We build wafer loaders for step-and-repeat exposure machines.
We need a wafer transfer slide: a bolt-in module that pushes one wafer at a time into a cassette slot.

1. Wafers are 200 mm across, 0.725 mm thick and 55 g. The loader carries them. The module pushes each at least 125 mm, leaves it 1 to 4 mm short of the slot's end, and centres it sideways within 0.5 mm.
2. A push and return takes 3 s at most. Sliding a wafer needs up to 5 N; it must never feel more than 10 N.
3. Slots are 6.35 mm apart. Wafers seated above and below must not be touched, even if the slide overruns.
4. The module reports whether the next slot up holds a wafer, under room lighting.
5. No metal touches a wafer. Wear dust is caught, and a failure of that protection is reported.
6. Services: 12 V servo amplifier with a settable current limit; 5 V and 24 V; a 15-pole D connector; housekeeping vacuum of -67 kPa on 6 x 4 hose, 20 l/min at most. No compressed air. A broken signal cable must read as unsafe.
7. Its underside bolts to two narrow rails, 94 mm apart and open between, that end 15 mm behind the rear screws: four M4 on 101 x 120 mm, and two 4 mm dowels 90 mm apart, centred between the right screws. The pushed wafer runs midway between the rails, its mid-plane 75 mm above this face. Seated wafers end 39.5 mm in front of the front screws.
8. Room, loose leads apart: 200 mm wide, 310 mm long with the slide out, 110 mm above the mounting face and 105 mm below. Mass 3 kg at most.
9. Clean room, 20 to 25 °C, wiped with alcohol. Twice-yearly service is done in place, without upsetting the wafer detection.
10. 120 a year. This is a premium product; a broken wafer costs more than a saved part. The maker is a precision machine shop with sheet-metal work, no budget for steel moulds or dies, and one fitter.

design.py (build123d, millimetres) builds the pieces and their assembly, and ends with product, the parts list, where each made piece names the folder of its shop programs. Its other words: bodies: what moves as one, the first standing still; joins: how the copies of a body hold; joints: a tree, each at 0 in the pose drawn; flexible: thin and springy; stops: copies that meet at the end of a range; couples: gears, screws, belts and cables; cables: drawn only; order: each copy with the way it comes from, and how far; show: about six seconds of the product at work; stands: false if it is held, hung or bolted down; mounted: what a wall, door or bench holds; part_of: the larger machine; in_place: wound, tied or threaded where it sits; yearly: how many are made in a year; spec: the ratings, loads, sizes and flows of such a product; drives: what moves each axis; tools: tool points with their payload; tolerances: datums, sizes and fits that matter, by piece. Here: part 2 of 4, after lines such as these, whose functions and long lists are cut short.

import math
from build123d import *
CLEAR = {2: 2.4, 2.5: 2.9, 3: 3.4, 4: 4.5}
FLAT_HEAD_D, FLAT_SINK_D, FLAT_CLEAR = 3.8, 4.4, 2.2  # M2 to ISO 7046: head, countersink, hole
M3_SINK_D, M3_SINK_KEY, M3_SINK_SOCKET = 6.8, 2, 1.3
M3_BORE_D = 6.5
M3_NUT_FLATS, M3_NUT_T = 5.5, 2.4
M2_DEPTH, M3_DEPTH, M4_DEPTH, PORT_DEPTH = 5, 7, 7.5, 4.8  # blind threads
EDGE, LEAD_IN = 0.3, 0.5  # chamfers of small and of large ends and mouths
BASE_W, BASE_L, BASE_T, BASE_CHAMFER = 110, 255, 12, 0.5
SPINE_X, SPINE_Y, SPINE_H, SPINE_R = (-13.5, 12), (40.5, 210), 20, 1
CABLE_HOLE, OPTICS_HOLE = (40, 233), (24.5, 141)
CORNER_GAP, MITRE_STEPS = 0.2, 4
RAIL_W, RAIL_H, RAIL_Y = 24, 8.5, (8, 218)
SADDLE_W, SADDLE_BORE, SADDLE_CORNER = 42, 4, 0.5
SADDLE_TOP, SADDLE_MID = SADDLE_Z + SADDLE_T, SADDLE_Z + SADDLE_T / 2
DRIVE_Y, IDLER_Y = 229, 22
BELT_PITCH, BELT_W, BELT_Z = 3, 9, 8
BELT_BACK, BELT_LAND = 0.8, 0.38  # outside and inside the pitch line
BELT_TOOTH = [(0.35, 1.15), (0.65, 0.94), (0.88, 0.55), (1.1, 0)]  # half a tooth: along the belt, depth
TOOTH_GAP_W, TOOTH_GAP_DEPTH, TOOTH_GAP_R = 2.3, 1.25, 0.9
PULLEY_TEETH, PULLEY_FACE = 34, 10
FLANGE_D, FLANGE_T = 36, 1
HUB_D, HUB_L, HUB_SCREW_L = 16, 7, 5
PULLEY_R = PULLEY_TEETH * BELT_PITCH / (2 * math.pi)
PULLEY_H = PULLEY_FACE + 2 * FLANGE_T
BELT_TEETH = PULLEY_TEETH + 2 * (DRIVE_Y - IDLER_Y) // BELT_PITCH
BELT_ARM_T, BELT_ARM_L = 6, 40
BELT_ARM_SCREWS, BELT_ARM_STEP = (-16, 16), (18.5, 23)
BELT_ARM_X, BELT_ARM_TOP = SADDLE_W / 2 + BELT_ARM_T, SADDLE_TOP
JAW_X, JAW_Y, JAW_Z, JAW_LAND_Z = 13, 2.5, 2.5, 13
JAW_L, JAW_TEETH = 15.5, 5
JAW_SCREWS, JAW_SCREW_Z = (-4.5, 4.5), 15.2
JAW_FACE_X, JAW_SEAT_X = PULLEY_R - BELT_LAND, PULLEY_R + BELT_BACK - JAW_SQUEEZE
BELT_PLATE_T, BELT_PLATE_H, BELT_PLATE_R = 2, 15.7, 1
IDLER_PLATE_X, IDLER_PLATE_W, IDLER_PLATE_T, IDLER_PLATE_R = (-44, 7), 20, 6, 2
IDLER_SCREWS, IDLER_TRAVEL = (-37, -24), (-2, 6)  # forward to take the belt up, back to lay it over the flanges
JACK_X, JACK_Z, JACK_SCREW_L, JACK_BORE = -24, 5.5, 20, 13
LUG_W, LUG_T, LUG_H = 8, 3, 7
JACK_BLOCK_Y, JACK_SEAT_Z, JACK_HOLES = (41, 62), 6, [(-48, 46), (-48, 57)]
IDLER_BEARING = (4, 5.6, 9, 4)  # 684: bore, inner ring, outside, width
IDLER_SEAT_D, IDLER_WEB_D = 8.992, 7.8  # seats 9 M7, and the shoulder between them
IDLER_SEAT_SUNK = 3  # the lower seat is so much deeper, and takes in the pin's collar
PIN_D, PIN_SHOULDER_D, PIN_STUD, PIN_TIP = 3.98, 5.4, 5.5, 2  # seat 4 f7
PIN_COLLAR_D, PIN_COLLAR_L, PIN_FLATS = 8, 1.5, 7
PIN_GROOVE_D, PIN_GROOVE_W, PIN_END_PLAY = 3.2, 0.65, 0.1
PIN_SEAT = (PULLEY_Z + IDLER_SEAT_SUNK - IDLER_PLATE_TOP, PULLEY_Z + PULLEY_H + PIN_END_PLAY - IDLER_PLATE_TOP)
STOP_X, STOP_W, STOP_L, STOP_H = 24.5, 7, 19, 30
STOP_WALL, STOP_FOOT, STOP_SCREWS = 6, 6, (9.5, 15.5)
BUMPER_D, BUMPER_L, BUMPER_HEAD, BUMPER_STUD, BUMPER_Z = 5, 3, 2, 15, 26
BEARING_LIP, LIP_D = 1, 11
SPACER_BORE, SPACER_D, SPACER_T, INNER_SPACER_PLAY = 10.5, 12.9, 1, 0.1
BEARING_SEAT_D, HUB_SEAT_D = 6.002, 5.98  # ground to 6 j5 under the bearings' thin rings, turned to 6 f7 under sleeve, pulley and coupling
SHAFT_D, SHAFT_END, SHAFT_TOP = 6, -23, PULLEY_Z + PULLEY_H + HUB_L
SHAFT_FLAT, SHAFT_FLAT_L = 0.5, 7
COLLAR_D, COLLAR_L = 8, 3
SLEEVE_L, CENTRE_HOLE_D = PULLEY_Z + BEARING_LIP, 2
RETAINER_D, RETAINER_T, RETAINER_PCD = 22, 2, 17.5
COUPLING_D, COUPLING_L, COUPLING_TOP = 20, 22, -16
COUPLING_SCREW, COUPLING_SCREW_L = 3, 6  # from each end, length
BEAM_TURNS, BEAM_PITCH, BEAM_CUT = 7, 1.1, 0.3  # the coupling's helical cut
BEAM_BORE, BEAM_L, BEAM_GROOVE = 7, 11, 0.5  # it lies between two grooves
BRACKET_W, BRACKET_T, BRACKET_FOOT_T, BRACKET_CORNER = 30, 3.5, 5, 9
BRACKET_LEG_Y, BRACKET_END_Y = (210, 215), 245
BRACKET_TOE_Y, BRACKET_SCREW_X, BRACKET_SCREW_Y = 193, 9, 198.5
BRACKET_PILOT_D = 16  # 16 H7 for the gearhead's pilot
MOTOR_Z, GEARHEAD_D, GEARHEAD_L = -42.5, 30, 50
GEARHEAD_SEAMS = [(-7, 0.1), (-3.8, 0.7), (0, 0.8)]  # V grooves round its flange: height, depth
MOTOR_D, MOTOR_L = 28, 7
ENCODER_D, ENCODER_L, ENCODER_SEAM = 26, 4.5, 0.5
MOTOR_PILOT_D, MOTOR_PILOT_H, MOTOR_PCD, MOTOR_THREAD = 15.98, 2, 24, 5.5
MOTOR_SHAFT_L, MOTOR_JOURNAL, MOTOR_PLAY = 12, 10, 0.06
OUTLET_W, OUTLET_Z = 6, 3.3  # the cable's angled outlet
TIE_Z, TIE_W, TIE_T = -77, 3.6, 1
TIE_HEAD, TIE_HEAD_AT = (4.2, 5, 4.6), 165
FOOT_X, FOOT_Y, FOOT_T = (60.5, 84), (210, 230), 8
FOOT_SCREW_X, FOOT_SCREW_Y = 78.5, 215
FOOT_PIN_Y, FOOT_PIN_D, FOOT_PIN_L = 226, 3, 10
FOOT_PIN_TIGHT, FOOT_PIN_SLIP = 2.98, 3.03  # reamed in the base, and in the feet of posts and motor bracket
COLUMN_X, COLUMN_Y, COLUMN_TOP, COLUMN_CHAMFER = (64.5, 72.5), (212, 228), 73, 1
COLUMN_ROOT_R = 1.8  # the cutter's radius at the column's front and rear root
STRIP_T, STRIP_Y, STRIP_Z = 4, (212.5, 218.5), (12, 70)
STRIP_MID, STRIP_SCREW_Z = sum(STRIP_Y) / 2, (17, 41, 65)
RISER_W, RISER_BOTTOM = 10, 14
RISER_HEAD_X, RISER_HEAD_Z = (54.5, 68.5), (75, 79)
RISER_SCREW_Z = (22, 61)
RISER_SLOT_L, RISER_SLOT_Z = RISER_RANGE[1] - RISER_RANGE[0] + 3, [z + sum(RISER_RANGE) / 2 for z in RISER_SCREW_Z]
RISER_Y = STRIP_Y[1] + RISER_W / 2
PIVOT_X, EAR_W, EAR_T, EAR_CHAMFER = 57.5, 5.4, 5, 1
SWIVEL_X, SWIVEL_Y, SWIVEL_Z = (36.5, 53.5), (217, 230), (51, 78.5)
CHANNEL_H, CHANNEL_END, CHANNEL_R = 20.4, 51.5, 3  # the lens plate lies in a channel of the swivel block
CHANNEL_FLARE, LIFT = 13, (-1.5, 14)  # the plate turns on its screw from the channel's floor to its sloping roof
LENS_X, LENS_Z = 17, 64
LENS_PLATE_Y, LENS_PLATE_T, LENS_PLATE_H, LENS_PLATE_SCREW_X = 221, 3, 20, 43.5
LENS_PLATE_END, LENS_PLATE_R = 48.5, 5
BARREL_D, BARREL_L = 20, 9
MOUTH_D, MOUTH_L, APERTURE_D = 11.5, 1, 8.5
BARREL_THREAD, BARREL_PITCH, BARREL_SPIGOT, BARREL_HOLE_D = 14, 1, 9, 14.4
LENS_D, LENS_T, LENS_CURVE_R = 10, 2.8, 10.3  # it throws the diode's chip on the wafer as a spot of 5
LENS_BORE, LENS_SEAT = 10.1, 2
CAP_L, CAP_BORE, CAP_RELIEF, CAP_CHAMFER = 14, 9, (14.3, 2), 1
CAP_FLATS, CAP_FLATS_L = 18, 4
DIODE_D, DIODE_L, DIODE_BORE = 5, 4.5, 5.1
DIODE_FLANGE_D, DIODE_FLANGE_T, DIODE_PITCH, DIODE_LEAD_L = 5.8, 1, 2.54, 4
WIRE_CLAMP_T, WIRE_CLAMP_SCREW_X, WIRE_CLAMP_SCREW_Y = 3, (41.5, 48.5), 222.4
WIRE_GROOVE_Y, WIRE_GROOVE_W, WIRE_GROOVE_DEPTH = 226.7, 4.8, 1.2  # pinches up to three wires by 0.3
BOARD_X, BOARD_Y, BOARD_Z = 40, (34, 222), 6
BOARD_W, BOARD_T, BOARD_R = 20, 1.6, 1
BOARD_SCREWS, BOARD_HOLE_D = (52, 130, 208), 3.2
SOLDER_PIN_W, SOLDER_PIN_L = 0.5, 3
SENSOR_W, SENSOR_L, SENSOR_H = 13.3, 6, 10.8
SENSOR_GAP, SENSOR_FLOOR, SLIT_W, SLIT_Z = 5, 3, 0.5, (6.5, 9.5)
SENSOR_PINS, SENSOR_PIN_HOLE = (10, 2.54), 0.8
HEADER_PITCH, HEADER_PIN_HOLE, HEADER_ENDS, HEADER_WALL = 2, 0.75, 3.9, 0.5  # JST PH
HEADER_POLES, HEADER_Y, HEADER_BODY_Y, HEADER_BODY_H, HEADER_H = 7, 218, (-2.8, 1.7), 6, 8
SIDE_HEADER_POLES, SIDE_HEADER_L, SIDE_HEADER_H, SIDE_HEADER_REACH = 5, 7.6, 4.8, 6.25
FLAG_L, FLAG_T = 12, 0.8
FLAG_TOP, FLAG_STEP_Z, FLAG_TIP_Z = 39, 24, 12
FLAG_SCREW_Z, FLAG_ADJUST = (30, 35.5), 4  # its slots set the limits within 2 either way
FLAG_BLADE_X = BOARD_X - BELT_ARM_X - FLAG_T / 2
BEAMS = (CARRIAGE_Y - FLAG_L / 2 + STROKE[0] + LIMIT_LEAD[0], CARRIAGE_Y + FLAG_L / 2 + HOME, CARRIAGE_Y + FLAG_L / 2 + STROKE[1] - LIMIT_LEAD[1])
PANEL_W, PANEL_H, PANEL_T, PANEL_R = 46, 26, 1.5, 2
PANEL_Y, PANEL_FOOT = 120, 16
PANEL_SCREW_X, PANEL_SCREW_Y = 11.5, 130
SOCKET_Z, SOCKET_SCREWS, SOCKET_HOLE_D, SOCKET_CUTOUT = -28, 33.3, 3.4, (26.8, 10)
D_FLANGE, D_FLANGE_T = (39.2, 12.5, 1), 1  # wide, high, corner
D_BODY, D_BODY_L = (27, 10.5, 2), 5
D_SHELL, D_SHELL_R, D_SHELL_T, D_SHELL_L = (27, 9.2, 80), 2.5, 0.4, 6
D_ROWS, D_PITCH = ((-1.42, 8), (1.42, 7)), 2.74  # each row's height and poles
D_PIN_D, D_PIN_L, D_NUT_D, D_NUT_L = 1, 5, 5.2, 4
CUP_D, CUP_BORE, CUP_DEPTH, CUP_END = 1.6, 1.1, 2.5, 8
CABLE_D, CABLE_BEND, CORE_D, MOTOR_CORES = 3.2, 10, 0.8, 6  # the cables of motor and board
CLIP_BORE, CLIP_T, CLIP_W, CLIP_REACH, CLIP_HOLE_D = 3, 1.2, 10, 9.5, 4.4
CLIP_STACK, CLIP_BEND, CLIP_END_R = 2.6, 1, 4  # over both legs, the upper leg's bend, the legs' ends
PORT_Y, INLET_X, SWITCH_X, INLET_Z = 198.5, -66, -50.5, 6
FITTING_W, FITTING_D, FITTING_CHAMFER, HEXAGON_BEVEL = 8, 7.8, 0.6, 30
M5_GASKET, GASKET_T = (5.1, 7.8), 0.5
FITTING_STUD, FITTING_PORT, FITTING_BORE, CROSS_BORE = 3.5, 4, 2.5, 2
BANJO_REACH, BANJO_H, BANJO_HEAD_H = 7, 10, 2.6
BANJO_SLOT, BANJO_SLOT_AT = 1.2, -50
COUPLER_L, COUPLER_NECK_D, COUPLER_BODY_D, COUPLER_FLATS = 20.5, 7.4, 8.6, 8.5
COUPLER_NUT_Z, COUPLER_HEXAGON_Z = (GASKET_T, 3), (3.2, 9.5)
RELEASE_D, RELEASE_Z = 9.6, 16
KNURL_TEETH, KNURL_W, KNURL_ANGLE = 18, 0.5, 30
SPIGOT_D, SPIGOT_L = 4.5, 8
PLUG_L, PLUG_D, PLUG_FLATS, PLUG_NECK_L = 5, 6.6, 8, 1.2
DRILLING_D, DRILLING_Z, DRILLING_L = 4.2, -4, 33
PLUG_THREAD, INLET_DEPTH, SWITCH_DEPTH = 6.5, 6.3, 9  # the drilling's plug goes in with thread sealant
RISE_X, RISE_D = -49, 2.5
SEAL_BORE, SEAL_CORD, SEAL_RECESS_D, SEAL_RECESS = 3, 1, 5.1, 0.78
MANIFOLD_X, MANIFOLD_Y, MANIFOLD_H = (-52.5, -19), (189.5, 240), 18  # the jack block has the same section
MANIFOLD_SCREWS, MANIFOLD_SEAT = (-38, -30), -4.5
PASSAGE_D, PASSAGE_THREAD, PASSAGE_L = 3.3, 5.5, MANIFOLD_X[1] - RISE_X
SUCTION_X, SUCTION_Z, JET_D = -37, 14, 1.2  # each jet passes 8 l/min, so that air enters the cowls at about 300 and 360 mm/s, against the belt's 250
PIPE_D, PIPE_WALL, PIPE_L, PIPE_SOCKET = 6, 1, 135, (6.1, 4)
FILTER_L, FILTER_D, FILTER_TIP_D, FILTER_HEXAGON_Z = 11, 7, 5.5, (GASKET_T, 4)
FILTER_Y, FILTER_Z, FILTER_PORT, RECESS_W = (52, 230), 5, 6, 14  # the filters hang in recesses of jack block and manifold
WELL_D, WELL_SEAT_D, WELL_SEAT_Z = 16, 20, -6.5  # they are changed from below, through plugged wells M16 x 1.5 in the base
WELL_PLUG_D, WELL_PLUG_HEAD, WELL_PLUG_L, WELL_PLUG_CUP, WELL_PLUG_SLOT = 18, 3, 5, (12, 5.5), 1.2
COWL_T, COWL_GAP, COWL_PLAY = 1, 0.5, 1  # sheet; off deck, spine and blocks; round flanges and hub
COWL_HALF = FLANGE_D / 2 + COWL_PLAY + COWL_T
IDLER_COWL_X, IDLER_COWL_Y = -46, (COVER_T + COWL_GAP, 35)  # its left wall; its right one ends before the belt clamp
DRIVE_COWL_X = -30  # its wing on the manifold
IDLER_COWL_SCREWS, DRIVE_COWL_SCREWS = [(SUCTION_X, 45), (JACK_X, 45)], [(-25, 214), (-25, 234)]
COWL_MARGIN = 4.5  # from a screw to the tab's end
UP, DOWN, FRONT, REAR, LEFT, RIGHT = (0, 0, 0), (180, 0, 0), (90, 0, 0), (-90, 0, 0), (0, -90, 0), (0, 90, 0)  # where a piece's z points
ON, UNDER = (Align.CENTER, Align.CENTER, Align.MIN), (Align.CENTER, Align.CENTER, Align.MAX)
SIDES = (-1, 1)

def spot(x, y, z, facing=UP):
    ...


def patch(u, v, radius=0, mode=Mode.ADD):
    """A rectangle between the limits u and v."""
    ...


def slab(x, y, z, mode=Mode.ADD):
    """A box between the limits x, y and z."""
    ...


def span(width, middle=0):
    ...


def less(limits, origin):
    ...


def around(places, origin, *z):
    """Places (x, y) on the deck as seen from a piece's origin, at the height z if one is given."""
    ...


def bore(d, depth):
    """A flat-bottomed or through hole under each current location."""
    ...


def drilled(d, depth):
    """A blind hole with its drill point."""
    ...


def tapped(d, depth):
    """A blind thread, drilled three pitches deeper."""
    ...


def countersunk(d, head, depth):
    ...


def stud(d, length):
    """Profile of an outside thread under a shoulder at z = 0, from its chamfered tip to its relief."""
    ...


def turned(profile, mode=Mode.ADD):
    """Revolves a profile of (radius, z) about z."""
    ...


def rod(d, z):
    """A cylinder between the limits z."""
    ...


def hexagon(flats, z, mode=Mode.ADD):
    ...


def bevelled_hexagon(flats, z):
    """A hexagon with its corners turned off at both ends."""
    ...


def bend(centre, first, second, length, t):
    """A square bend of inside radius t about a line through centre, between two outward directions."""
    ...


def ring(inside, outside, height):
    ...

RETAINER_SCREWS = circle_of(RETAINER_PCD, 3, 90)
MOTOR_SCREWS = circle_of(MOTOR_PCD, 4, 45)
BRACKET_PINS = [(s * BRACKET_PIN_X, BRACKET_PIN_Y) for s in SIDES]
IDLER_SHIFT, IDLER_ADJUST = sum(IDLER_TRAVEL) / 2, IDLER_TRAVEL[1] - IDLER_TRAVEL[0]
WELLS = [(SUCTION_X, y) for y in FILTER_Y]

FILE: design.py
def make_belt_arm():
    """Reaches from the saddle's side under the runner block to the belt. Origin: on the deck, under the carriage's middle."""
    inner, outer, (low, high) = SADDLE_W / 2, BELT_ARM_X, BELT_ARM_STEP
    with BuildPart() as arm:
        slab((inner, outer), span(BELT_ARM_L), (low, BELT_ARM_TOP))
        with BuildSketch(Plane.XZ.offset(-JAW_Y)):
            Polygon((JAW_X, JAW_Z), (JAW_FACE_X, JAW_Z), (JAW_FACE_X, JAW_LAND_Z), (JAW_SEAT_X, JAW_LAND_Z), (JAW_SEAT_X, low), (inner, low), (inner, high), (JAW_X, high), align=None)
        extrude(amount=JAW_L / 2, both=True)
        with BuildSketch(Plane.YZ.offset(JAW_FACE_X - TOOTH_GAP_DEPTH)):  # gaps for the belt's teeth
            with Locations((JAW_Y, JAW_Z)), GridLocations(BELT_PITCH, 0, JAW_TEETH, 1):
                SlotCenterToCenter(2 * (BELT_Z + BELT_W / 2 - JAW_Z), TOOTH_GAP_W, rotation=90)
        extrude(amount=2 * TOOTH_GAP_DEPTH, mode=Mode.SUBTRACT)
        with Locations([spot(JAW_SEAT_X, JAW_Y + y, JAW_SCREW_Z, RIGHT) for y in JAW_SCREWS] + [spot(outer, 0, z, RIGHT) for z in FLAG_SCREW_Z]):
            bore(2, BELT_ARM_T)
        with Locations([spot(outer, y, SADDLE_MID, RIGHT) for y in BELT_ARM_SCREWS]):
            bore(CLEAR[3], BELT_ARM_T)
    return arm.part


def make_belt_plate():
    with BuildPart() as plate:
        with BuildSketch(Plane.YZ):
            patch(span(JAW_L), (0, BELT_PLATE_H), BELT_PLATE_R)
            with Locations([(y, JAW_SCREW_Z - JAW_Z) for y in JAW_SCREWS]):
                Circle(CLEAR[2] / 2, mode=Mode.SUBTRACT)
        extrude(amount=BELT_PLATE_T)
    return plate.part


def make_flag():
    """A Z of sheet. Origin: on the deck, under the face that bears on the belt arm."""
    t, blade = FLAG_T, FLAG_BLADE_X
    with BuildPart() as flag:
        slab((0, t), span(FLAG_L), (FLAG_STEP_Z + 2 * t, FLAG_TOP))
        bend((2 * t, 0, FLAG_STEP_Z + 2 * t), (-1, 0, 0), (0, 0, -1), FLAG_L, t)
        slab((2 * t, blade - t), span(FLAG_L), (FLAG_STEP_Z, FLAG_STEP_Z + t))
        bend((blade - t, 0, FLAG_STEP_Z - t), (1, 0, 0), (0, 0, 1), FLAG_L, t)
        slab((blade, blade + t), span(FLAG_L), (FLAG_TIP_Z, FLAG_STEP_Z - t))
        with BuildSketch(Plane.YZ):
            with Locations([(0, z) for z in FLAG_SCREW_Z]):
                SlotCenterToCenter(FLAG_ADJUST, CLEAR[2])
        extrude(amount=t, mode=Mode.SUBTRACT)
    return flag.part


def make_stop_block():
    """Origin: on the deck, under the wall's back; foot and bumper point along +y."""
    with BuildPart() as stop:
        slab(span(STOP_W), (0, STOP_WALL), (0, STOP_H))
        slab(span(STOP_W), (0, STOP_L), (0, STOP_FOOT))
        with Locations([(0, y, STOP_FOOT) for y in STOP_SCREWS]):
            bore(CLEAR[3], STOP_FOOT)
        with Locations(spot(0, 0, BUMPER_Z, FRONT)):
            bore(3, STOP_WALL)
    return stop.part


def make_bumper():
    """A hexagon bolt with a urethane cap. Origin: under the head."""
    with BuildPart() as bumper:
        Cylinder(BUMPER_D / 2, BUMPER_HEAD + BUMPER_L, align=ON)
        fillet(bumper.edges().sort_by(Axis.Z)[-1], LEAD_IN)
        hexagon(M3_NUT_FLATS, (0, BUMPER_HEAD))
        Cylinder(3 / 2, BUMPER_STUD, align=UNDER)
    return bumper.part


# ---- Belt drive


def belt_point(s, out):
    """The point s along the pitch line, from the right side of the drive pulley forward, and out beyond it."""
    run, r = DRIVE_Y - IDLER_Y, PULLEY_R + out
    half = run + math.pi * PULLEY_R
    if s > half:
        x, y = belt_point(s - half, out)
        return -x, -run - y
    if s < run:
        return r, -s
    return r * math.cos((s - run) / PULLEY_R), -run - r * math.sin((s - run) / PULLEY_R)


def make_belt():
    tooth = [(-u, h) for u, h in BELT_TOOTH[::-1]] + BELT_TOOTH
    inside = [belt_point((k + 0.5) * BELT_PITCH + u, -BELT_LAND - h) for k in range(BELT_TEETH) for u, h in tooth]
    with BuildSketch() as back:
        with Locations((0, (IDLER_Y - DRIVE_Y) / 2)):
            SlotCenterToCenter(DRIVE_Y - IDLER_Y, 2 * (PULLEY_R + BELT_BACK), rotation=90)
    with BuildPart() as belt:
        extrude(Face(back.face().outer_wire(), [Wire.make_polygon(inside)]), amount=BELT_W, dir=(0, 0, 1))
    return belt.part


def pulley_rim():
    tip = PULLEY_R - BELT_LAND
    with BuildSketch(Plane.XY.offset(FLANGE_T)) as teeth:
        Circle(tip)
        with PolarLocations(tip, PULLEY_TEETH, 180 / PULLEY_TEETH):
            RectangleRounded(2 * TOOTH_GAP_DEPTH, TOOTH_GAP_W, TOOTH_GAP_R, mode=Mode.SUBTRACT)
    extrude(teeth.sketch, amount=PULLEY_FACE)
    with Locations((0, 0, 0), (0, 0, PULLEY_H - FLANGE_T)):
        Cylinder(FLANGE_D / 2, FLANGE_T, align=ON)


def make_drive_pulley():
    with BuildPart() as pulley:
        pulley_rim()
        Cylinder(HUB_D / 2, PULLEY_H + HUB_L, align=ON)
        Hole(SHAFT_D / 2)
        with Locations(spot(-HUB_D / 2, 0, PULLEY_H + HUB_L / 2, LEFT), spot(0, HUB_D / 2, PULLEY_H + HUB_L / 2, REAR)):
            bore(3, HUB_D / 2)
    return pulley.part


def make_idler_pulley():
    with BuildPart() as pulley:
        pulley_rim()
        Hole(IDLER_WEB_D / 2)
        with Locations((0, 0, PULLEY_H)):
            bore(IDLER_SEAT_D, IDLER_BEARING[3])
        with Locations(spot(0, 0, 0, DOWN)):
            bore(IDLER_SEAT_D, IDLER_BEARING[3] + IDLER_SEAT_SUNK)
    return pulley.part


def idler_slots():
    with BuildSketch() as slots:
        with Locations([(x, -IDLER_SHIFT) for x in IDLER_SCREWS]):
            SlotCenterToCenter(IDLER_ADJUST, CLEAR[4], rotation=90)
    return slots.sketch


def make_idler_plate():
    """Origin: underside, on the pin's axis."""
    rear, slots = IDLER_PLATE_W / 2, idler_slots()
    with BuildPart() as plate:
        with BuildSketch():
            patch(IDLER_PLATE_X, span(IDLER_PLATE_W), IDLER_PLATE_R)
            Circle(4 / 2, mode=Mode.SUBTRACT)  # M4 for the pin
            add(slots, mode=Mode.SUBTRACT)
        extrude(amount=IDLER_PLATE_T)
        slab(span(LUG_W, JACK_X), (rear - LUG_T, rear), (IDLER_PLATE_T, IDLER_PLATE_T + LUG_H))  # the jack screw bears on this lug
    return plate.part


def make_jack_block():
    """Carries the jack screw, the idler's cowl, and the front filter on the end of the suction pipe. Origin: on the deck, on the filter's axis."""
    front, rear = less(JACK_BLOCK_Y, FILTER_Y[0])
    with BuildPart() as block:
        slab(less(MANIFOLD_X, SUCTION_X), (front, rear), (0, MANIFOLD_H))
        with BuildSketch():  # the filter's recess opens into the cowl
            SlotCenterPoint((0, front), (0, 0), RECESS_W)
        extrude(amount=FILTER_Z, mode=Mode.SUBTRACT)
        with Locations(spot(0, 0, FILTER_Z, DOWN)):  # M5 port
            bore(5, PORT_DEPTH)
            drilled(DRILLING_D, SUCTION_Z - FILTER_Z)
        with Locations(spot(0, rear, SUCTION_Z, REAR)):
            bore(*PIPE_SOCKET)
            drilled(PASSAGE_D, rear)
        with Locations(around(JACK_HOLES, WELLS[0], MANIFOLD_H)):
            CounterBoreHole(CLEAR[3] / 2, M3_BORE_D / 2, MANIFOLD_H - JACK_SEAT_Z)
        with Locations(around(IDLER_COWL_SCREWS, WELLS[0], MANIFOLD_H)):
            tapped(3, M3_DEPTH)
        with Locations(spot(JACK_X - SUCTION_X, rear, JACK_Z, REAR)):
            bore(M3_BORE_D, JACK_BORE)
            bore(3, rear - front)
    return block.part


PIN_JOURNAL = [(PIN_COLLAR_D / 2, PIN_COLLAR_L), (PIN_SHOULDER_D / 2, PIN_COLLAR_L), (PIN_SHOULDER_D / 2, PIN_SEAT[0]), (PIN_D / 2, PIN_SEAT[0]),
               (PIN_D / 2, PIN_SEAT[1] + PIN_TIP - EDGE), (PIN_D / 2 - EDGE, PIN_SEAT[1] + PIN_TIP)]


def make_idler_pin():
    """Origin: the collar's underside, on the idler plate."""
    with BuildPart() as pin:
        turned([(0, -PIN_STUD), *stud(4, PIN_STUD), (PIN_COLLAR_D / 2, 0), *PIN_JOURNAL, (0, PIN_SEAT[1] + PIN_TIP)])
        with BuildSketch(Plane.XZ):  # groove for a DIN 6799 clip
            patch((PIN_GROOVE_D / 2, PIN_D), (PIN_SEAT[1], PIN_SEAT[1] + PIN_GROOVE_W))
        revolve(axis=Axis.Z, mode=Mode.SUBTRACT)
        for s in SIDES:  # spanner flats
            slab((s * PIN_FLATS / 2, s * PIN_COLLAR_D), span(PIN_COLLAR_D), (0, PIN_COLLAR_L), Mode.SUBTRACT)
    return pin.part


SHAFT_LOWER = [(HUB_SEAT_D / 2 - EDGE, SHAFT_END), (HUB_SEAT_D / 2, SHAFT_END + EDGE), (HUB_SEAT_D / 2, -BASE_T - COLLAR_L), (COLLAR_D / 2, -BASE_T - COLLAR_L)]
SHAFT_UPPER = [(COLLAR_D / 2, -BASE_T), (BEARING_SEAT_D / 2, -BASE_T), (BEARING_SEAT_D / 2, -BEARING_LIP - LEAD_IN), (HUB_SEAT_D / 2, -BEARING_LIP),
               (HUB_SEAT_D / 2, SHAFT_TOP - EDGE), (HUB_SEAT_D / 2 - EDGE, SHAFT_TOP)]
SHAFT_FLATS = [(z, z + SHAFT_FLAT_L) for z in (SHAFT_END, SHAFT_TOP - SHAFT_FLAT_L)]


def make_drive_shaft():
    """Origin: on the axis, level with the deck."""
    with BuildPart() as shaft:
        turned([(0, SHAFT_END), *SHAFT_LOWER, *SHAFT_UPPER, (CENTRE_HOLE_D / 2, SHAFT_TOP), (0, SHAFT_TOP - CENTRE_HOLE_D * math.cos(math.radians(30)))])
        for z in SHAFT_FLATS:  # for the set screws
            slab((-SHAFT_D / 2, SHAFT_FLAT - SHAFT_D / 2), span(SHAFT_D), z, Mode.SUBTRACT)
    return shaft.part


def make_shaft_sleeve():
    return ring(SHAFT_D, COLLAR_D, SLEEVE_L)


def make_bearing_spacer():
    return ring(SPACER_BORE, SPACER_D, SPACER_T)


def make_inner_spacer():
    return ring(SHAFT_D + INNER_SPACER_PLAY, COLLAR_D, SPACER_T)


def make_bearing_retainer():
    with BuildPart() as retainer:
        Cylinder(RETAINER_D / 2, RETAINER_T, align=UNDER)
        chamfer(retainer.edges().sort_by(Axis.Z)[0], EDGE)
        Hole(LIP_D / 2)
        with Locations(RETAINER_SCREWS):
            Hole(CLEAR[2] / 2)
    return retainer.part


def make_coupling():
    r, middle = COUPLING_D / 2, -COUPLING_L / 2
    with BuildPart() as one_turn:
        with BuildLine() as helix:
            Helix(BEAM_PITCH, BEAM_PITCH, r)
        with BuildSketch(Plane.XZ):
            patch((SHAFT_D / 2, r + 1), span(BEAM_CUT))
        sweep(path=helix.line, is_frenet=True)
    with BuildPart() as coupling:
        with BuildSketch(Plane.YZ) as section:
            patch((SHAFT_D / 2, r), (-COUPLING_L, 0))
            chamfer(section.vertices().group_by(Axis.X)[-1], EDGE)
            patch((0, BEAM_BORE / 2), span(BEAM_L, middle), mode=Mode.SUBTRACT)
            for z in span(BEAM_L, middle):
                patch((r - BEAM_GROOVE, r), span(BEAM_GROOVE, z), mode=Mode.SUBTRACT)
        revolve(axis=Axis.Z)
        for k in range(BEAM_TURNS):
            with Locations((0, 0, middle + (k - BEAM_TURNS / 2) * BEAM_PITCH)):
                add(one_turn.part, mode=Mode.SUBTRACT)
        with Locations([spot(-r, 0, z, LEFT) for z in (-COUPLING_SCREW, COUPLING_SCREW - COUPLING_L)]):
            bore(3, r)
    return coupling.part


def make_motor_bracket():
    """A Z that hangs under the base by its foot. Origin: on the motor's axis, in the face that the gearhead bears on."""
    leg, toe, end, height = less(BRACKET_LEG_Y, DRIVE_Y), BRACKET_TOE_Y - DRIVE_Y, BRACKET_END_Y - DRIVE_Y, -BASE_T - MOTOR_Z
    with BuildPart() as bracket:
        with BuildSketch() as plan:
            patch(span(BRACKET_W), (leg[0], end))
            chamfer(plan.vertices().group_by(Axis.Y)[-1], BRACKET_CORNER)
        extrude(amount=BRACKET_T)
        slab(span(BRACKET_W), leg, (0, height))
        slab(span(BRACKET_W), (toe, leg[1]), (height - BRACKET_FOOT_T, height))
        Hole(BRACKET_PILOT_D / 2)
        with Locations([(x, y, BRACKET_T) for x, y in MOTOR_SCREWS]):
            countersunk(CLEAR[3], M3_SINK_D, BRACKET_T)
        with Locations([(s * BRACKET_SCREW_X, BRACKET_SCREW_Y - DRIVE_Y, height) for s in SIDES]):
            bore(CLEAR[4], BRACKET_FOOT_T)
        with Locations([(x, y - DRIVE_Y, height) for x, y in BRACKET_PINS]):  # slip fits on the dowels
            bore(FOOT_PIN_SLIP, BRACKET_FOOT_T)
    return bracket.part


def make_gearhead():
    r = GEARHEAD_D / 2
    with BuildPart() as gearhead:
        Cylinder(r, GEARHEAD_L, align=UNDER)
        chamfer(gearhead.edges().filter_by(GeomType.CIRCLE).sort_by(Axis.Z)[0], EDGE)
        for z, depth in GEARHEAD_SEAMS:
            turned([(r, z - depth), (r, z + depth), (r - depth, z)], Mode.SUBTRACT)
        Cylinder(MOTOR_PILOT_D / 2, MOTOR_PILOT_H, align=ON)
        with Locations((0, 0, MOTOR_PILOT_H)):
            bore(SHAFT_D + MOTOR_PLAY, MOTOR_PILOT_H + MOTOR_JOURNAL + MOTOR_PLAY)
        with Locations(MOTOR_SCREWS):
            bore(3, MOTOR_THREAD)
    return gearhead.part


def make_motor():
    """Servo motor and encoder, as far as they stand out of the gearhead's sleeve."""
    with BuildPart() as motor:
        Cylinder(MOTOR_D / 2, MOTOR_L, align=UNDER)
        chamfer(motor.edges().sort_by(Axis.Z)[0], LEAD_IN)
        Cylinder(ENCODER_D / 2 - ENCODER_SEAM, MOTOR_L + ENCODER_SEAM, align=UNDER)
        with Locations((0, 0, -MOTOR_L - ENCODER_SEAM)):
            Cylinder(ENCODER_D / 2, ENCODER_L - ENCODER_SEAM, align=UNDER)
        fillet(motor.edges().sort_by(Axis.Z)[0], 2 * LEAD_IN)
        slab((0, (GEARHEAD_D + CABLE_D + OUTLET_W) / 2), span(OUTLET_W), span(OUTLET_W, -OUTLET_Z))
    return motor.part


def make_motor_shaft():
    r = SHAFT_D / 2
    with BuildPart() as shaft:
        turned([(0, -MOTOR_JOURNAL), (r, -MOTOR_JOURNAL), (r, MOTOR_SHAFT_L - EDGE), (r - EDGE, MOTOR_SHAFT_L), (0, MOTOR_SHAFT_L)])
        slab((-r, SHAFT_FLAT - r), span(SHAFT_D), (MOTOR_SHAFT_L - SHAFT_FLAT_L, MOTOR_SHAFT_L), Mode.SUBTRACT)
    return shaft.part


def make_motor_tie():
    """Closed round the gearhead and the motor's cable, which lies at +x."""
    r, cable = GEARHEAD_D / 2, CABLE_D / 2
    touch = math.acos((r - cable) / (r + cable))
    with BuildPart() as tie:
        with PolarLocations(r + TIE_HEAD[0] / 2, 1, TIE_HEAD_AT):
            Box(*TIE_HEAD)
        fillet(tie.edges(), LEAD_IN)
        for grow, mode in ((TIE_T, Mode.ADD), (0, Mode.SUBTRACT)):
            side = [(x + (radius + grow) * math.cos(touch), (radius + grow) * math.sin(touch)) for x, radius in ((r + cable, cable), (0, r))]
            with BuildSketch():
                Circle(r + grow)
                Polygon(*side, *[(x, -y) for x, y in side[::-1]], align=None)
                with Locations((r + cable, 0)):
                    Circle(cable + grow)
            extrude(amount=TIE_W / 2, both=True, mode=mode)
    return tie.part


# ---- Optical heads


def make_sensor_post_right():
    """Origin: on the deck, in the column's inner face, at the riser's middle."""
    x0, thick = COLUMN_X[0], COLUMN_X[1] - COLUMN_X[0]
    with BuildPart() as post:
        slab(less(FOOT_X, x0), less(FOOT_Y, RISER_Y), (0, FOOT_T))
        slab((0, thick), less(COLUMN_Y, RISER_Y), (0, COLUMN_TOP))
        fillet(post.edges().filter_by(Axis.X).group_by(Axis.Z)[1].sort_by(Axis.Y)[1:3], COLUMN_ROOT_R)
        chamfer(post.edges().filter_by(Axis.Y).group_by(Axis.Z)[-1].sort_by(Axis.X)[-1], COLUMN_CHAMFER)
        with Locations((FOOT_SCREW_X - x0, FOOT_SCREW_Y - RISER_Y, FOOT_T)):
            bore(CLEAR[4], FOOT_T)
        with Locations((FOOT_SCREW_X - x0, FOOT_PIN_Y - RISER_Y, FOOT_T)):  # slip fit on the dowel
            bore(FOOT_PIN_SLIP, FOOT_T)
        with Locations([spot(0, STRIP_MID - RISER_Y, z, LEFT) for z in STRIP_SCREW_Z]):
            bore(2.5, thick)
        with BuildSketch(Plane.YZ):  # slots that set the height
            with Locations([(0, z) for z in RISER_SLOT_Z]):
                SlotOverall(RISER_SLOT_L, CLEAR[3], rotation=90)
        extrude(amount=thick, mode=Mode.SUBTRACT)
    return post.part


def make_sensor_post_left():
    with BuildPart() as post:
        mirror(make_sensor_post_right(), about=Plane.YZ)
    return post.part


def make_guide_strip():
    """Origin: on the deck, under the middle of the face that bears on the post."""
    with BuildPart() as strip:
        slab((-STRIP_T, 0), less(STRIP_Y, STRIP_MID), STRIP_Z)
        with Locations([spot(0, 0, z, RIGHT) for z in STRIP_SCREW_Z]):
            bore(CLEAR[2.5], STRIP_T)
    return strip.part


def make_riser():
    """A T that slides along the guide strip. Origin: as the sensor post's."""
    with BuildPart() as riser:
        with BuildSketch(Plane.XZ):
            patch((-STRIP_T, 0), (RISER_BOTTOM, RISER_HEAD_Z[0]))
            patch(less(RISER_HEAD_X, COLUMN_X[0]), RISER_HEAD_Z)
        extrude(amount=RISER_W / 2, both=True)
        with Locations([spot(0, 0, z, RIGHT) for z in RISER_SCREW_Z]):
            bore(3, STRIP_T)
        with Locations((PIVOT_X - COLUMN_X[0], 0, RISER_HEAD_Z[1])):
            bore(CLEAR[2.5], RISER_HEAD_Z[1] - RISER_HEAD_Z[0])
    return riser.part

def lens_channel(overrun):
    """The right swivel block's channel, run on past its mouth. Origin: on the lens plate's screw."""
    mouth, end = less((SWIVEL_X[0] - overrun, CHANNEL_END), LENS_PLATE_SCREW_X)
    half, flare = CHANNEL_H / 2, math.radians(CHANNEL_FLARE)
    with BuildSketch() as channel:
        Polygon((mouth, -half), (end, -half), *[(x, half / math.cos(flare) - x * math.tan(flare)) for x in (end, mouth)], align=None)
        fillet(channel.vertices(), CHANNEL_R)
    return channel.sketch


def make_swivel_block_right():
    """Hangs by its ear under the riser's head. Origin: on the pivot, level with the lens."""
    x, y, z = less(SWIVEL_X, PIVOT_X), less(SWIVEL_Y, RISER_Y), less(SWIVEL_Z, LENS_Z)
    ear, channel = RISER_HEAD_Z[0] - LENS_Z, lens_channel(2 * CHANNEL_R)
    with BuildPart() as block:
        slab(x, y, z)
        slab((x[1], EAR_W / 2), span(EAR_W), (ear - EAR_T, ear))
        chamfer(block.edges().filter_by(Axis.Z).group_by(Axis.X)[-1], EAR_CHAMFER)
        with BuildSketch(Plane.XZ.offset(-y[1])):  # channel for the lens plate
            with Locations((LENS_PLATE_SCREW_X - PIVOT_X, 0)):
                add(channel)
        extrude(amount=SWIVEL_Y[1] - LENS_PLATE_Y, mode=Mode.SUBTRACT)
        with Locations((0, 0, ear)):
            bore(2.5, EAR_T)
        with Locations(spot(LENS_PLATE_SCREW_X - PIVOT_X, y[0], 0, FRONT)):
            bore(CLEAR[2.5], LENS_PLATE_Y - SWIVEL_Y[0])
        with Locations([(u - PIVOT_X, WIRE_CLAMP_SCREW_Y - RISER_Y, z[1]) for u in WIRE_CLAMP_SCREW_X]):
            bore(2, z[1])
    return block.part


def make_swivel_block_left():
    with BuildPart() as block:
        mirror(make_swivel_block_right(), about=Plane.YZ)
    return block.part


def make_lens_plate():
    """Origin: on the lens axis, in the middle of the sheet."""
    with BuildPart() as plate:
        with BuildSketch(Plane.XZ) as outline:
            patch((0, LENS_PLATE_END - LENS_X), span(LENS_PLATE_H))
            fillet(outline.vertices().group_by(Axis.X)[-1], LENS_PLATE_R)
            Circle(LENS_PLATE_H / 2)
            Circle(BARREL_HOLE_D / 2, mode=Mode.SUBTRACT)
            with Locations((LENS_PLATE_SCREW_X - LENS_X, 0)):
                Circle(2.5 / 2, mode=Mode.SUBTRACT)
        extrude(amount=LENS_PLATE_T / 2, both=True)
    return plate.part


BARREL_OUTSIDE = [*stud(BARREL_THREAD, BARREL_SPIGOT), (BARREL_D / 2, 0), (BARREL_D / 2, BARREL_L - LEAD_IN), (BARREL_D / 2 - LEAD_IN, BARREL_L)]
BARREL_MOUTH = [(MOUTH_D / 2, BARREL_L), (MOUTH_D / 2, BARREL_L - MOUTH_L), (APERTURE_D / 2, BARREL_L - MOUTH_L)]
BARREL_BORE = [(APERTURE_D / 2, BARREL_L - LENS_SEAT), (LENS_BORE / 2, BARREL_L - LENS_SEAT), (LENS_BORE / 2, EDGE - BARREL_SPIGOT), (LENS_BORE / 2 + EDGE, -BARREL_SPIGOT)]


def make_lens_barrel():
    """Origin: the shoulder that bears on the lens plate; the light leaves along +z."""
    with BuildPart() as barrel:
        turned(BARREL_OUTSIDE + BARREL_MOUTH + BARREL_BORE)
    return barrel.part


def make_barrel_cap():
    """The barrel's nut, which carries the diode."""
    with BuildPart() as cap:
        Cylinder(BARREL_D / 2, CAP_L, align=ON)
        chamfer(cap.edges().sort_by(Axis.Z)[-1], CAP_CHAMFER)
        Hole(DIODE_BORE / 2)
        Cylinder(BARREL_THREAD / 2, CAP_BORE, align=ON, mode=Mode.SUBTRACT)
        with Locations((0, 0, CAP_BORE)):  # the thread's relief
            bore(*CAP_RELIEF)
        for s in SIDES:  # spanner flats
            slab((s * CAP_FLATS / 2, s * BARREL_D), span(BARREL_D), (CAP_L - CAP_FLATS_L, CAP_L), Mode.SUBTRACT)
    return cap.part


def make_lens():
    """Origin: middle of the flat side, which faces the diode."""
    with BuildPart() as lens:
        with BuildSketch(Plane.XZ):
            patch((0, LENS_D / 2), (0, LENS_T))
            with Locations((0, LENS_T - LENS_CURVE_R)):
                Circle(LENS_CURVE_R, mode=Mode.INTERSECT)
        revolve(axis=Axis.Z)
    return lens.part


def diode_case(leads):
    """A 5 mm can with a flat window; the front of its flange lies on z = 0."""
    with BuildPart() as diode:
        Cylinder(DIODE_D / 2, DIODE_L, align=ON)
        fillet(diode.edges().sort_by(Axis.Z)[-1], EDGE)
        Cylinder(DIODE_FLANGE_D / 2, DIODE_FLANGE_T, align=UNDER)
        with GridLocations(DIODE_PITCH, 0, leads, 1):
            Box(SOLDER_PIN_W, SOLDER_PIN_W, DIODE_LEAD_L, align=UNDER)
    return diode.part


def make_emitter():  # anode and cathode
    return diode_case(2)


def make_receiver():  # supply, output and ground
    return diode_case(3)


def make_wire_clamp():
    """Origin: underside, midway between the screws."""
    middle = sum(WIRE_CLAMP_SCREW_X) / 2
    with BuildPart() as clamp:
        slab(less(SWIVEL_X, middle), less(SWIVEL_Y, WIRE_CLAMP_SCREW_Y), (0, WIRE_CLAMP_T))
        slab(less(SWIVEL_X, middle), span(WIRE_GROOVE_W, WIRE_GROOVE_Y - WIRE_CLAMP_SCREW_Y), (0, WIRE_GROOVE_DEPTH), Mode.SUBTRACT)
        with Locations([(x - middle, 0, WIRE_CLAMP_T) for x in WIRE_CLAMP_SCREW_X]):
            countersunk(FLAT_CLEAR, FLAT_SINK_D, WIRE_CLAMP_T)
    return clamp.part


# ---- Travel sensors and wiring


def make_sensor_board():
    """Origin: underside, middle of the front edge."""
    front = BOARD_Y[0]
    with BuildPart() as board:
        with BuildSketch():
            patch(span(BOARD_W), less(BOARD_Y, front), BOARD_R)
            with Locations([(0, y - front) for y in BOARD_SCREWS]):
                Circle(BOARD_HOLE_D / 2, mode=Mode.SUBTRACT)
            with Locations([(0, y - front) for y in BEAMS]), GridLocations(*SENSOR_PINS, 2, 2):
                Circle(SENSOR_PIN_HOLE / 2, mode=Mode.SUBTRACT)
            with Locations((0, HEADER_Y - front)), GridLocations(HEADER_PITCH, 0, HEADER_POLES, 1):
                Circle(HEADER_PIN_HOLE / 2, mode=Mode.SUBTRACT)
            with Locations((SIDE_HEADER_REACH - BOARD_W / 2, OPTICS_HOLE[1] - front)), GridLocations(0, HEADER_PITCH, 1, SIDE_HEADER_POLES):
                Circle(HEADER_PIN_HOLE / 2, mode=Mode.SUBTRACT)
        extrude(amount=BOARD_T)
    return board.part


def solder_pins(*grid):
    with GridLocations(*grid):
        Box(SOLDER_PIN_W, SOLDER_PIN_W, SOLDER_PIN_L, align=UNDER)


def make_photosensor():
    with BuildPart() as sensor:
        Box(SENSOR_W, SENSOR_L, SENSOR_H, align=ON)
        slab(span(SENSOR_GAP), span(SENSOR_L), (SENSOR_FLOOR, SENSOR_H), Mode.SUBTRACT)
        slab(span(SENSOR_GAP + SLIT_W), span(SLIT_W), SLIT_Z, Mode.SUBTRACT)
        solder_pins(*SENSOR_PINS, 2, 2)
    return sensor.part


def make_board_header():
    """Upright, with its housing plugged in."""
    with BuildSketch() as plan:
        patch(span((HEADER_POLES - 1) * HEADER_PITCH + HEADER_ENDS), HEADER_BODY_Y)
    with BuildPart() as header:
        extrude(plan.sketch, amount=HEADER_BODY_H)
        with BuildSketch():
            add(plan.sketch)
            offset(amount=-HEADER_WALL)
        extrude(amount=HEADER_H)
        solder_pins(HEADER_PITCH, 0, HEADER_POLES, 1)
    return header.part


def make_optics_header():
    """Its mouth looks to -x, flush with the board's edge."""
    with BuildPart() as header:
        slab((0, SIDE_HEADER_L), span((SIDE_HEADER_POLES - 1) * HEADER_PITCH + HEADER_ENDS), (0, SIDE_HEADER_H))
        with Locations((SIDE_HEADER_REACH, 0)):
            solder_pins(0, HEADER_PITCH, 1, SIDE_HEADER_POLES)
    return header.part


def make_connector_bracket():
    """Origin: on the base's underside, over the middle of the front face."""
    t = PANEL_T
    with BuildPart() as bracket:
        slab(span(PANEL_W), (2 * t, PANEL_FOOT), (-t, 0))
        bend((0, 2 * t, -2 * t), (0, -1, 0), (0, 0, 1), PANEL_W, t)
        with BuildSketch(Plane.XZ) as face:
            patch(span(PANEL_W), (-PANEL_H, -2 * t))
            fillet(face.vertices().group_by(Axis.Y)[0], PANEL_R)
            with Locations((0, SOCKET_Z + BASE_T)):
                RectangleRounded(*SOCKET_CUTOUT, PANEL_R, mode=Mode.SUBTRACT)
                with GridLocations(SOCKET_SCREWS, 0, 2, 1):
                    Circle(SOCKET_HOLE_D / 2, mode=Mode.SUBTRACT)
        extrude(amount=-t)
        with Locations([(s * PANEL_SCREW_X, PANEL_SCREW_Y - PANEL_Y) for s in SIDES]):
            bore(CLEAR[3], t)
    return bracket.part


def make_host_connector():
    """D shell with 15 pins; the front of its flange lies on z = 0."""
    with BuildPart() as plug:
        for outline, length in ((D_FLANGE, D_FLANGE_T), (D_BODY, D_BODY_L)):
            with BuildSketch():
                RectangleRounded(*outline)
            extrude(amount=-length)
        with BuildSketch() as shell:
            Trapezoid(*D_SHELL)
            fillet(shell.vertices(), D_SHELL_R)
            offset(amount=-D_SHELL_T, mode=Mode.SUBTRACT)
        extrude(amount=D_SHELL_L)
        for y, count in D_ROWS:
            with Locations((0, y)), GridLocations(D_PITCH, 0, count, 1):
                Cylinder(D_PIN_D / 2, D_PIN_L, align=ON)
                with Locations(spot(0, 0, -CUP_END, DOWN)):  # solder cups
                    Cylinder(CUP_D / 2, CUP_END, align=UNDER)
                    bore(CUP_BORE, CUP_DEPTH)
        with GridLocations(SOCKET_SCREWS, 0, 2, 1):
            Cylinder(D_NUT_D / 2, D_NUT_L, align=UNDER)
            bore(3, D_NUT_L)
    return plug.part


def make_cable_clip():
    """A P-clip on z = 0; the cable runs along y over the origin, and the legs point to +x."""
    loop_r, bend_r, leg_z = (CLIP_BORE + CLIP_T) / 2, CLIP_BEND + CLIP_T / 2, CLIP_STACK - CLIP_T / 2
    cable_z, end = loop_r + CLIP_T / 2, CLIP_REACH + CLIP_W / 2
    fall = math.degrees(math.asin((cable_z - leg_z - bend_r) / (loop_r + bend_r)))
    bend_x = (loop_r + bend_r) * math.cos(math.radians(fall))
    with BuildPart() as clip:
        with BuildLine(Plane.XZ) as band:
            Line((end, CLIP_T / 2), (0, CLIP_T / 2))
            CenterArc((0, cable_z), loop_r, -90, -270 - fall)
            CenterArc((bend_x, leg_z + bend_r), bend_r, 180 - fall, 90 + fall)
            Line((bend_x, leg_z), (end, leg_z))
        with BuildSketch(Plane((end, 0, CLIP_T / 2), x_dir=(0, 1, 0), z_dir=(-1, 0, 0))):
            Rectangle(CLIP_W, CLIP_T)
        sweep(path=band.line)
        with Locations((CLIP_REACH, 0)):
            Hole(CLIP_HOLE_D / 2)
        fillet(clip.edges().filter_by(Axis.Z).group_by(Axis.X)[-1], CLIP_END_R)
    return clip.part


# ---- Vacuum line; a fitting has its origin in the face of its port, under the gasket


def make_manifold():
    """Carries both jets, the rear filter and the drive pulley's cowl. Origin: underside, on the port."""
    jets, well, (front, rear) = SUCTION_X - RISE_X, FILTER_Y[1] - PORT_Y, less(MANIFOLD_Y, PORT_Y)
    with BuildPart() as manifold:
        slab(less(MANIFOLD_X, RISE_X), (front, rear), (0, MANIFOLD_H))
        with BuildSketch():  # the filter's recess opens into the cowl
            SlotCenterPoint((PASSAGE_L, well), (jets, well), RECESS_W)
        extrude(amount=FILTER_Z, mode=Mode.SUBTRACT)
        with Locations([spot(x - RISE_X, 0, 0, DOWN) for x in MANIFOLD_SCREWS] + around(DRIVE_COWL_SCREWS, (RISE_X, PORT_Y), MANIFOLD_H)):
            tapped(3, M3_DEPTH)
        with Locations(spot(0, 0, 0, DOWN)):
            bore(SEAL_RECESS_D, SEAL_RECESS)
            drilled(RISE_D, SUCTION_Z)
        with Locations(spot(PASSAGE_L, 0, SUCTION_Z, RIGHT)):  # cross passage, plugged at its mouth
            bore(4, PASSAGE_THREAD)
            drilled(PASSAGE_D, PASSAGE_L)
        with Locations(spot(jets, rear, SUCTION_Z, REAR)):  # long passage, plugged at its mouth
            bore(5, PLUG_THREAD)
            drilled(DRILLING_D, rear)
        with Locations(spot(jets, well, FILTER_Z, DOWN)):  # M5 port for the rear filter, and its jet
            bore(5, PORT_DEPTH)
            bore(DRILLING_D, FILTER_PORT)
            bore(JET_D, SUCTION_Z - FILTER_Z)
        with Locations(spot(jets, front, SUCTION_Z, FRONT)):  # the pipe's socket, and the front filter's jet
            bore(*PIPE_SOCKET)
            bore(JET_D, -front)
    return manifold.part


def cowl_wall(out, face, fold, wall):
    """A wall folded down from a cowl's roof toward out (x, y). Its outer face lies so far from the origin; fold and wall are limits along it."""
    t, top = COWL_T, MANIFOLD_H - COWL_T
    bend((*[way * (face - 2 * t) if way else sum(fold) / 2 for way in out], top), (*out, 0), (0, 0, 1), fold[1] - fold[0], t)
    slab(*[(way * face, way * (face - t)) if way else wall for way in out], (COWL_GAP, top))


IDLER_COWL_TAB = (IDLER_COWL_X + 3 * COWL_T, SPINE_X[0] - COWL_GAP)
IDLER_COWL_EDGES = less((*IDLER_COWL_Y, SPINE_Y[0] - COWL_GAP, IDLER_COWL_SCREWS[0][1] + COWL_MARGIN), IDLER_Y)


def make_idler_cowl():
    """A channel that slides in under the rail's end; the cover closes its front. Origin: on the deck, on the idler's axis."""
    t, (front, short, nose, tab) = COWL_T, IDLER_COWL_EDGES
    with BuildPart() as cowl:
        with BuildSketch(Plane.XY.offset(MANIFOLD_H)):
            patch((IDLER_COWL_X + 2 * t, COWL_HALF - 2 * t), (front, nose))
            patch((SPINE_X[1], COWL_HALF), (short, nose), mode=Mode.SUBTRACT)  # room for the belt clamp
            patch(IDLER_COWL_TAB, (nose, tab))
            with Locations(around(IDLER_COWL_SCREWS, (0, IDLER_Y))):
                Circle(CLEAR[3] / 2, mode=Mode.SUBTRACT)
        extrude(amount=t)
        cowl_wall((-1, 0), -IDLER_COWL_X, (front, nose), (front, nose))
        cowl_wall((1, 0), COWL_HALF, (front, short), (front, short))
    return cowl.part


DRIVE_COWL_NOTCH = (SPINE_X[0] - COWL_GAP, SPINE_X[1] + COWL_GAP), (-COWL_HALF, RAIL_Y[1] + COWL_GAP - DRIVE_Y)
DRIVE_COWL_RELIEF = (-COWL_HALF, 3 * COWL_T - COWL_HALF), less((MANIFOLD_Y[1] - COWL_T, MANIFOLD_Y[1] + COWL_GAP), DRIVE_Y)


def make_drive_cowl():
    """A box, open toward the spine, whose left side the manifold completes. Origin: on the deck, on the drive shaft's axis."""
    t, half, roof = COWL_T, COWL_HALF, COWL_HALF - 2 * COWL_T
    (wing, left), seam = DRIVE_COWL_RELIEF[1], half - t - CORNER_GAP
    with BuildPart() as cowl:
        with BuildSketch(Plane.XY.offset(MANIFOLD_H)):
            patch(span(2 * roof), (-half, roof))
            patch((DRIVE_COWL_X, -roof), (-half, wing))
            patch(*DRIVE_COWL_NOTCH, mode=Mode.SUBTRACT)  # round the ends of spine and rail
            patch(*DRIVE_COWL_RELIEF, mode=Mode.SUBTRACT)
            Circle(HUB_D / 2 + COWL_PLAY, mode=Mode.SUBTRACT)
            with Locations(around(DRIVE_COWL_SCREWS, (0, DRIVE_Y))):
                Circle(CLEAR[3] / 2, mode=Mode.SUBTRACT)
        extrude(amount=t)
        cowl_wall((-1, 0), half, (left, roof), (left, seam))
        cowl_wall((1, 0), half, (-half, roof), (-half, seam))
        cowl_wall((0, 1), half, span(2 * roof), span(2 * half))
    return cowl.part


def make_well_plug():
    """A hollow blanking plug with a slotted head. Origin: under the head."""
    with BuildPart() as plug:
        Cylinder(WELL_PLUG_D / 2, WELL_PLUG_HEAD, align=ON)
        chamfer(plug.edges().sort_by(Axis.Z)[-1], LEAD_IN)
        Cylinder(WELL_D / 2, WELL_PLUG_L, align=UNDER)
        with Locations(spot(0, 0, -WELL_PLUG_L, DOWN)):
            bore(*WELL_PLUG_CUP)
        slab(span(WELL_PLUG_D), span(WELL_PLUG_SLOT), (WELL_PLUG_HEAD - WELL_PLUG_SLOT, WELL_PLUG_HEAD), Mode.SUBTRACT)
    return plug.part


def make_suction_pipe():
    return ring(PIPE_D - 2 * PIPE_WALL, PIPE_D, PIPE_L)


def make_seal():
    with BuildPart() as seal:
        Torus((SEAL_BORE + SEAL_CORD) / 2, SEAL_CORD / 2)
    return seal.part


def make_filter():
    """A porous thimble on an M5 stud."""
    wall = (FILTER_TIP_D - FITTING_BORE) / 2
    with BuildPart() as thimble:
        turned([(0, FILTER_HEXAGON_Z[1]), (FILTER_D / 2, FILTER_HEXAGON_Z[1]), (FILTER_TIP_D / 2, FILTER_L), (0, FILTER_L)])
        add(bevelled_hexagon(FITTING_W, FILTER_HEXAGON_Z))
        rod(5, (-FITTING_STUD, GASKET_T))
        with Locations(spot(0, 0, -FITTING_STUD, DOWN)):
            bore(FITTING_BORE, FITTING_STUD + FILTER_L - wall)
    return thimble.part


def make_banjo():
    """M5 swivel elbow with a slotted hollow bolt; its side port looks to -y."""
    top = INLET_Z + BANJO_H / 2 + BANJO_HEAD_H
    with BuildPart() as banjo:
        slab(span(FITTING_W), (-BANJO_REACH, FITTING_W / 2), span(BANJO_H, INLET_Z))
        chamfer(banjo.edges().filter_by(Axis.Z), FITTING_CHAMFER)
        rod(FITTING_D, (GASKET_T, top))
        chamfer(banjo.edges().sort_by(Axis.Z)[-1], FITTING_CHAMFER)
        rod(5, (-FITTING_STUD, GASKET_T))
        with Locations(spot(0, 0, top, (0, 0, BANJO_SLOT_AT))):
            Box(FITTING_W, BANJO_SLOT, BANJO_SLOT, align=UNDER, mode=Mode.SUBTRACT)
        with Locations(spot(0, 0, -FITTING_STUD, DOWN)):
            bore(FITTING_BORE, FITTING_STUD + INLET_Z + CROSS_BORE)
        with Locations(spot(0, -BANJO_REACH, INLET_Z, FRONT)):
            bore(5, FITTING_PORT)
            bore(CROSS_BORE, BANJO_REACH)
    return banjo.part


def make_coupler_socket():
    neck, body, release, step = COUPLER_NECK_D / 2, COUPLER_BODY_D / 2, RELEASE_D / 2, COUPLER_HEXAGON_Z[1]
    with BuildPart() as socket:
        turned([(0, GASKET_T), (neck, GASKET_T), (neck, step), (body, step), (body, RELEASE_Z), (release, RELEASE_Z + EDGE), (release, COUPLER_L - EDGE),
                (body, COUPLER_L), (0, COUPLER_L)])
        rod(5, (-FITTING_STUD, GASKET_T))
        add(bevelled_hexagon(FITTING_W, COUPLER_NUT_Z))
        add(bevelled_hexagon(COUPLER_FLATS, COUPLER_HEXAGON_Z))
        Hole(FITTING_BORE / 2)
        with Locations((0, 0, COUPLER_L)):
            bore(SPIGOT_D, SPIGOT_L)
        with Locations((0, 0, (RELEASE_Z + COUPLER_L) / 2)), PolarLocations(release, KNURL_TEETH):  # the release sleeve's diamond knurl
            for s in SIDES:
                Box(KNURL_W, KNURL_W, RELEASE_D, rotation=(s * KNURL_ANGLE, 0, 45), mode=Mode.SUBTRACT)
    return socket.part


def make_coupler_plug():
    with BuildPart() as plug:
        Cylinder(SPIGOT_D / 2, SPIGOT_L, align=UNDER)
        Cylinder(PLUG_D / 2, PLUG_L - GASKET_T, align=ON)
        Cylinder(5 / 2, PLUG_L + FITTING_STUD, align=ON)
        add(bevelled_hexagon(PLUG_FLATS, (PLUG_NECK_L, PLUG_L - GASKET_T)))
        Hole(FITTING_BORE / 2)
    return plug.part
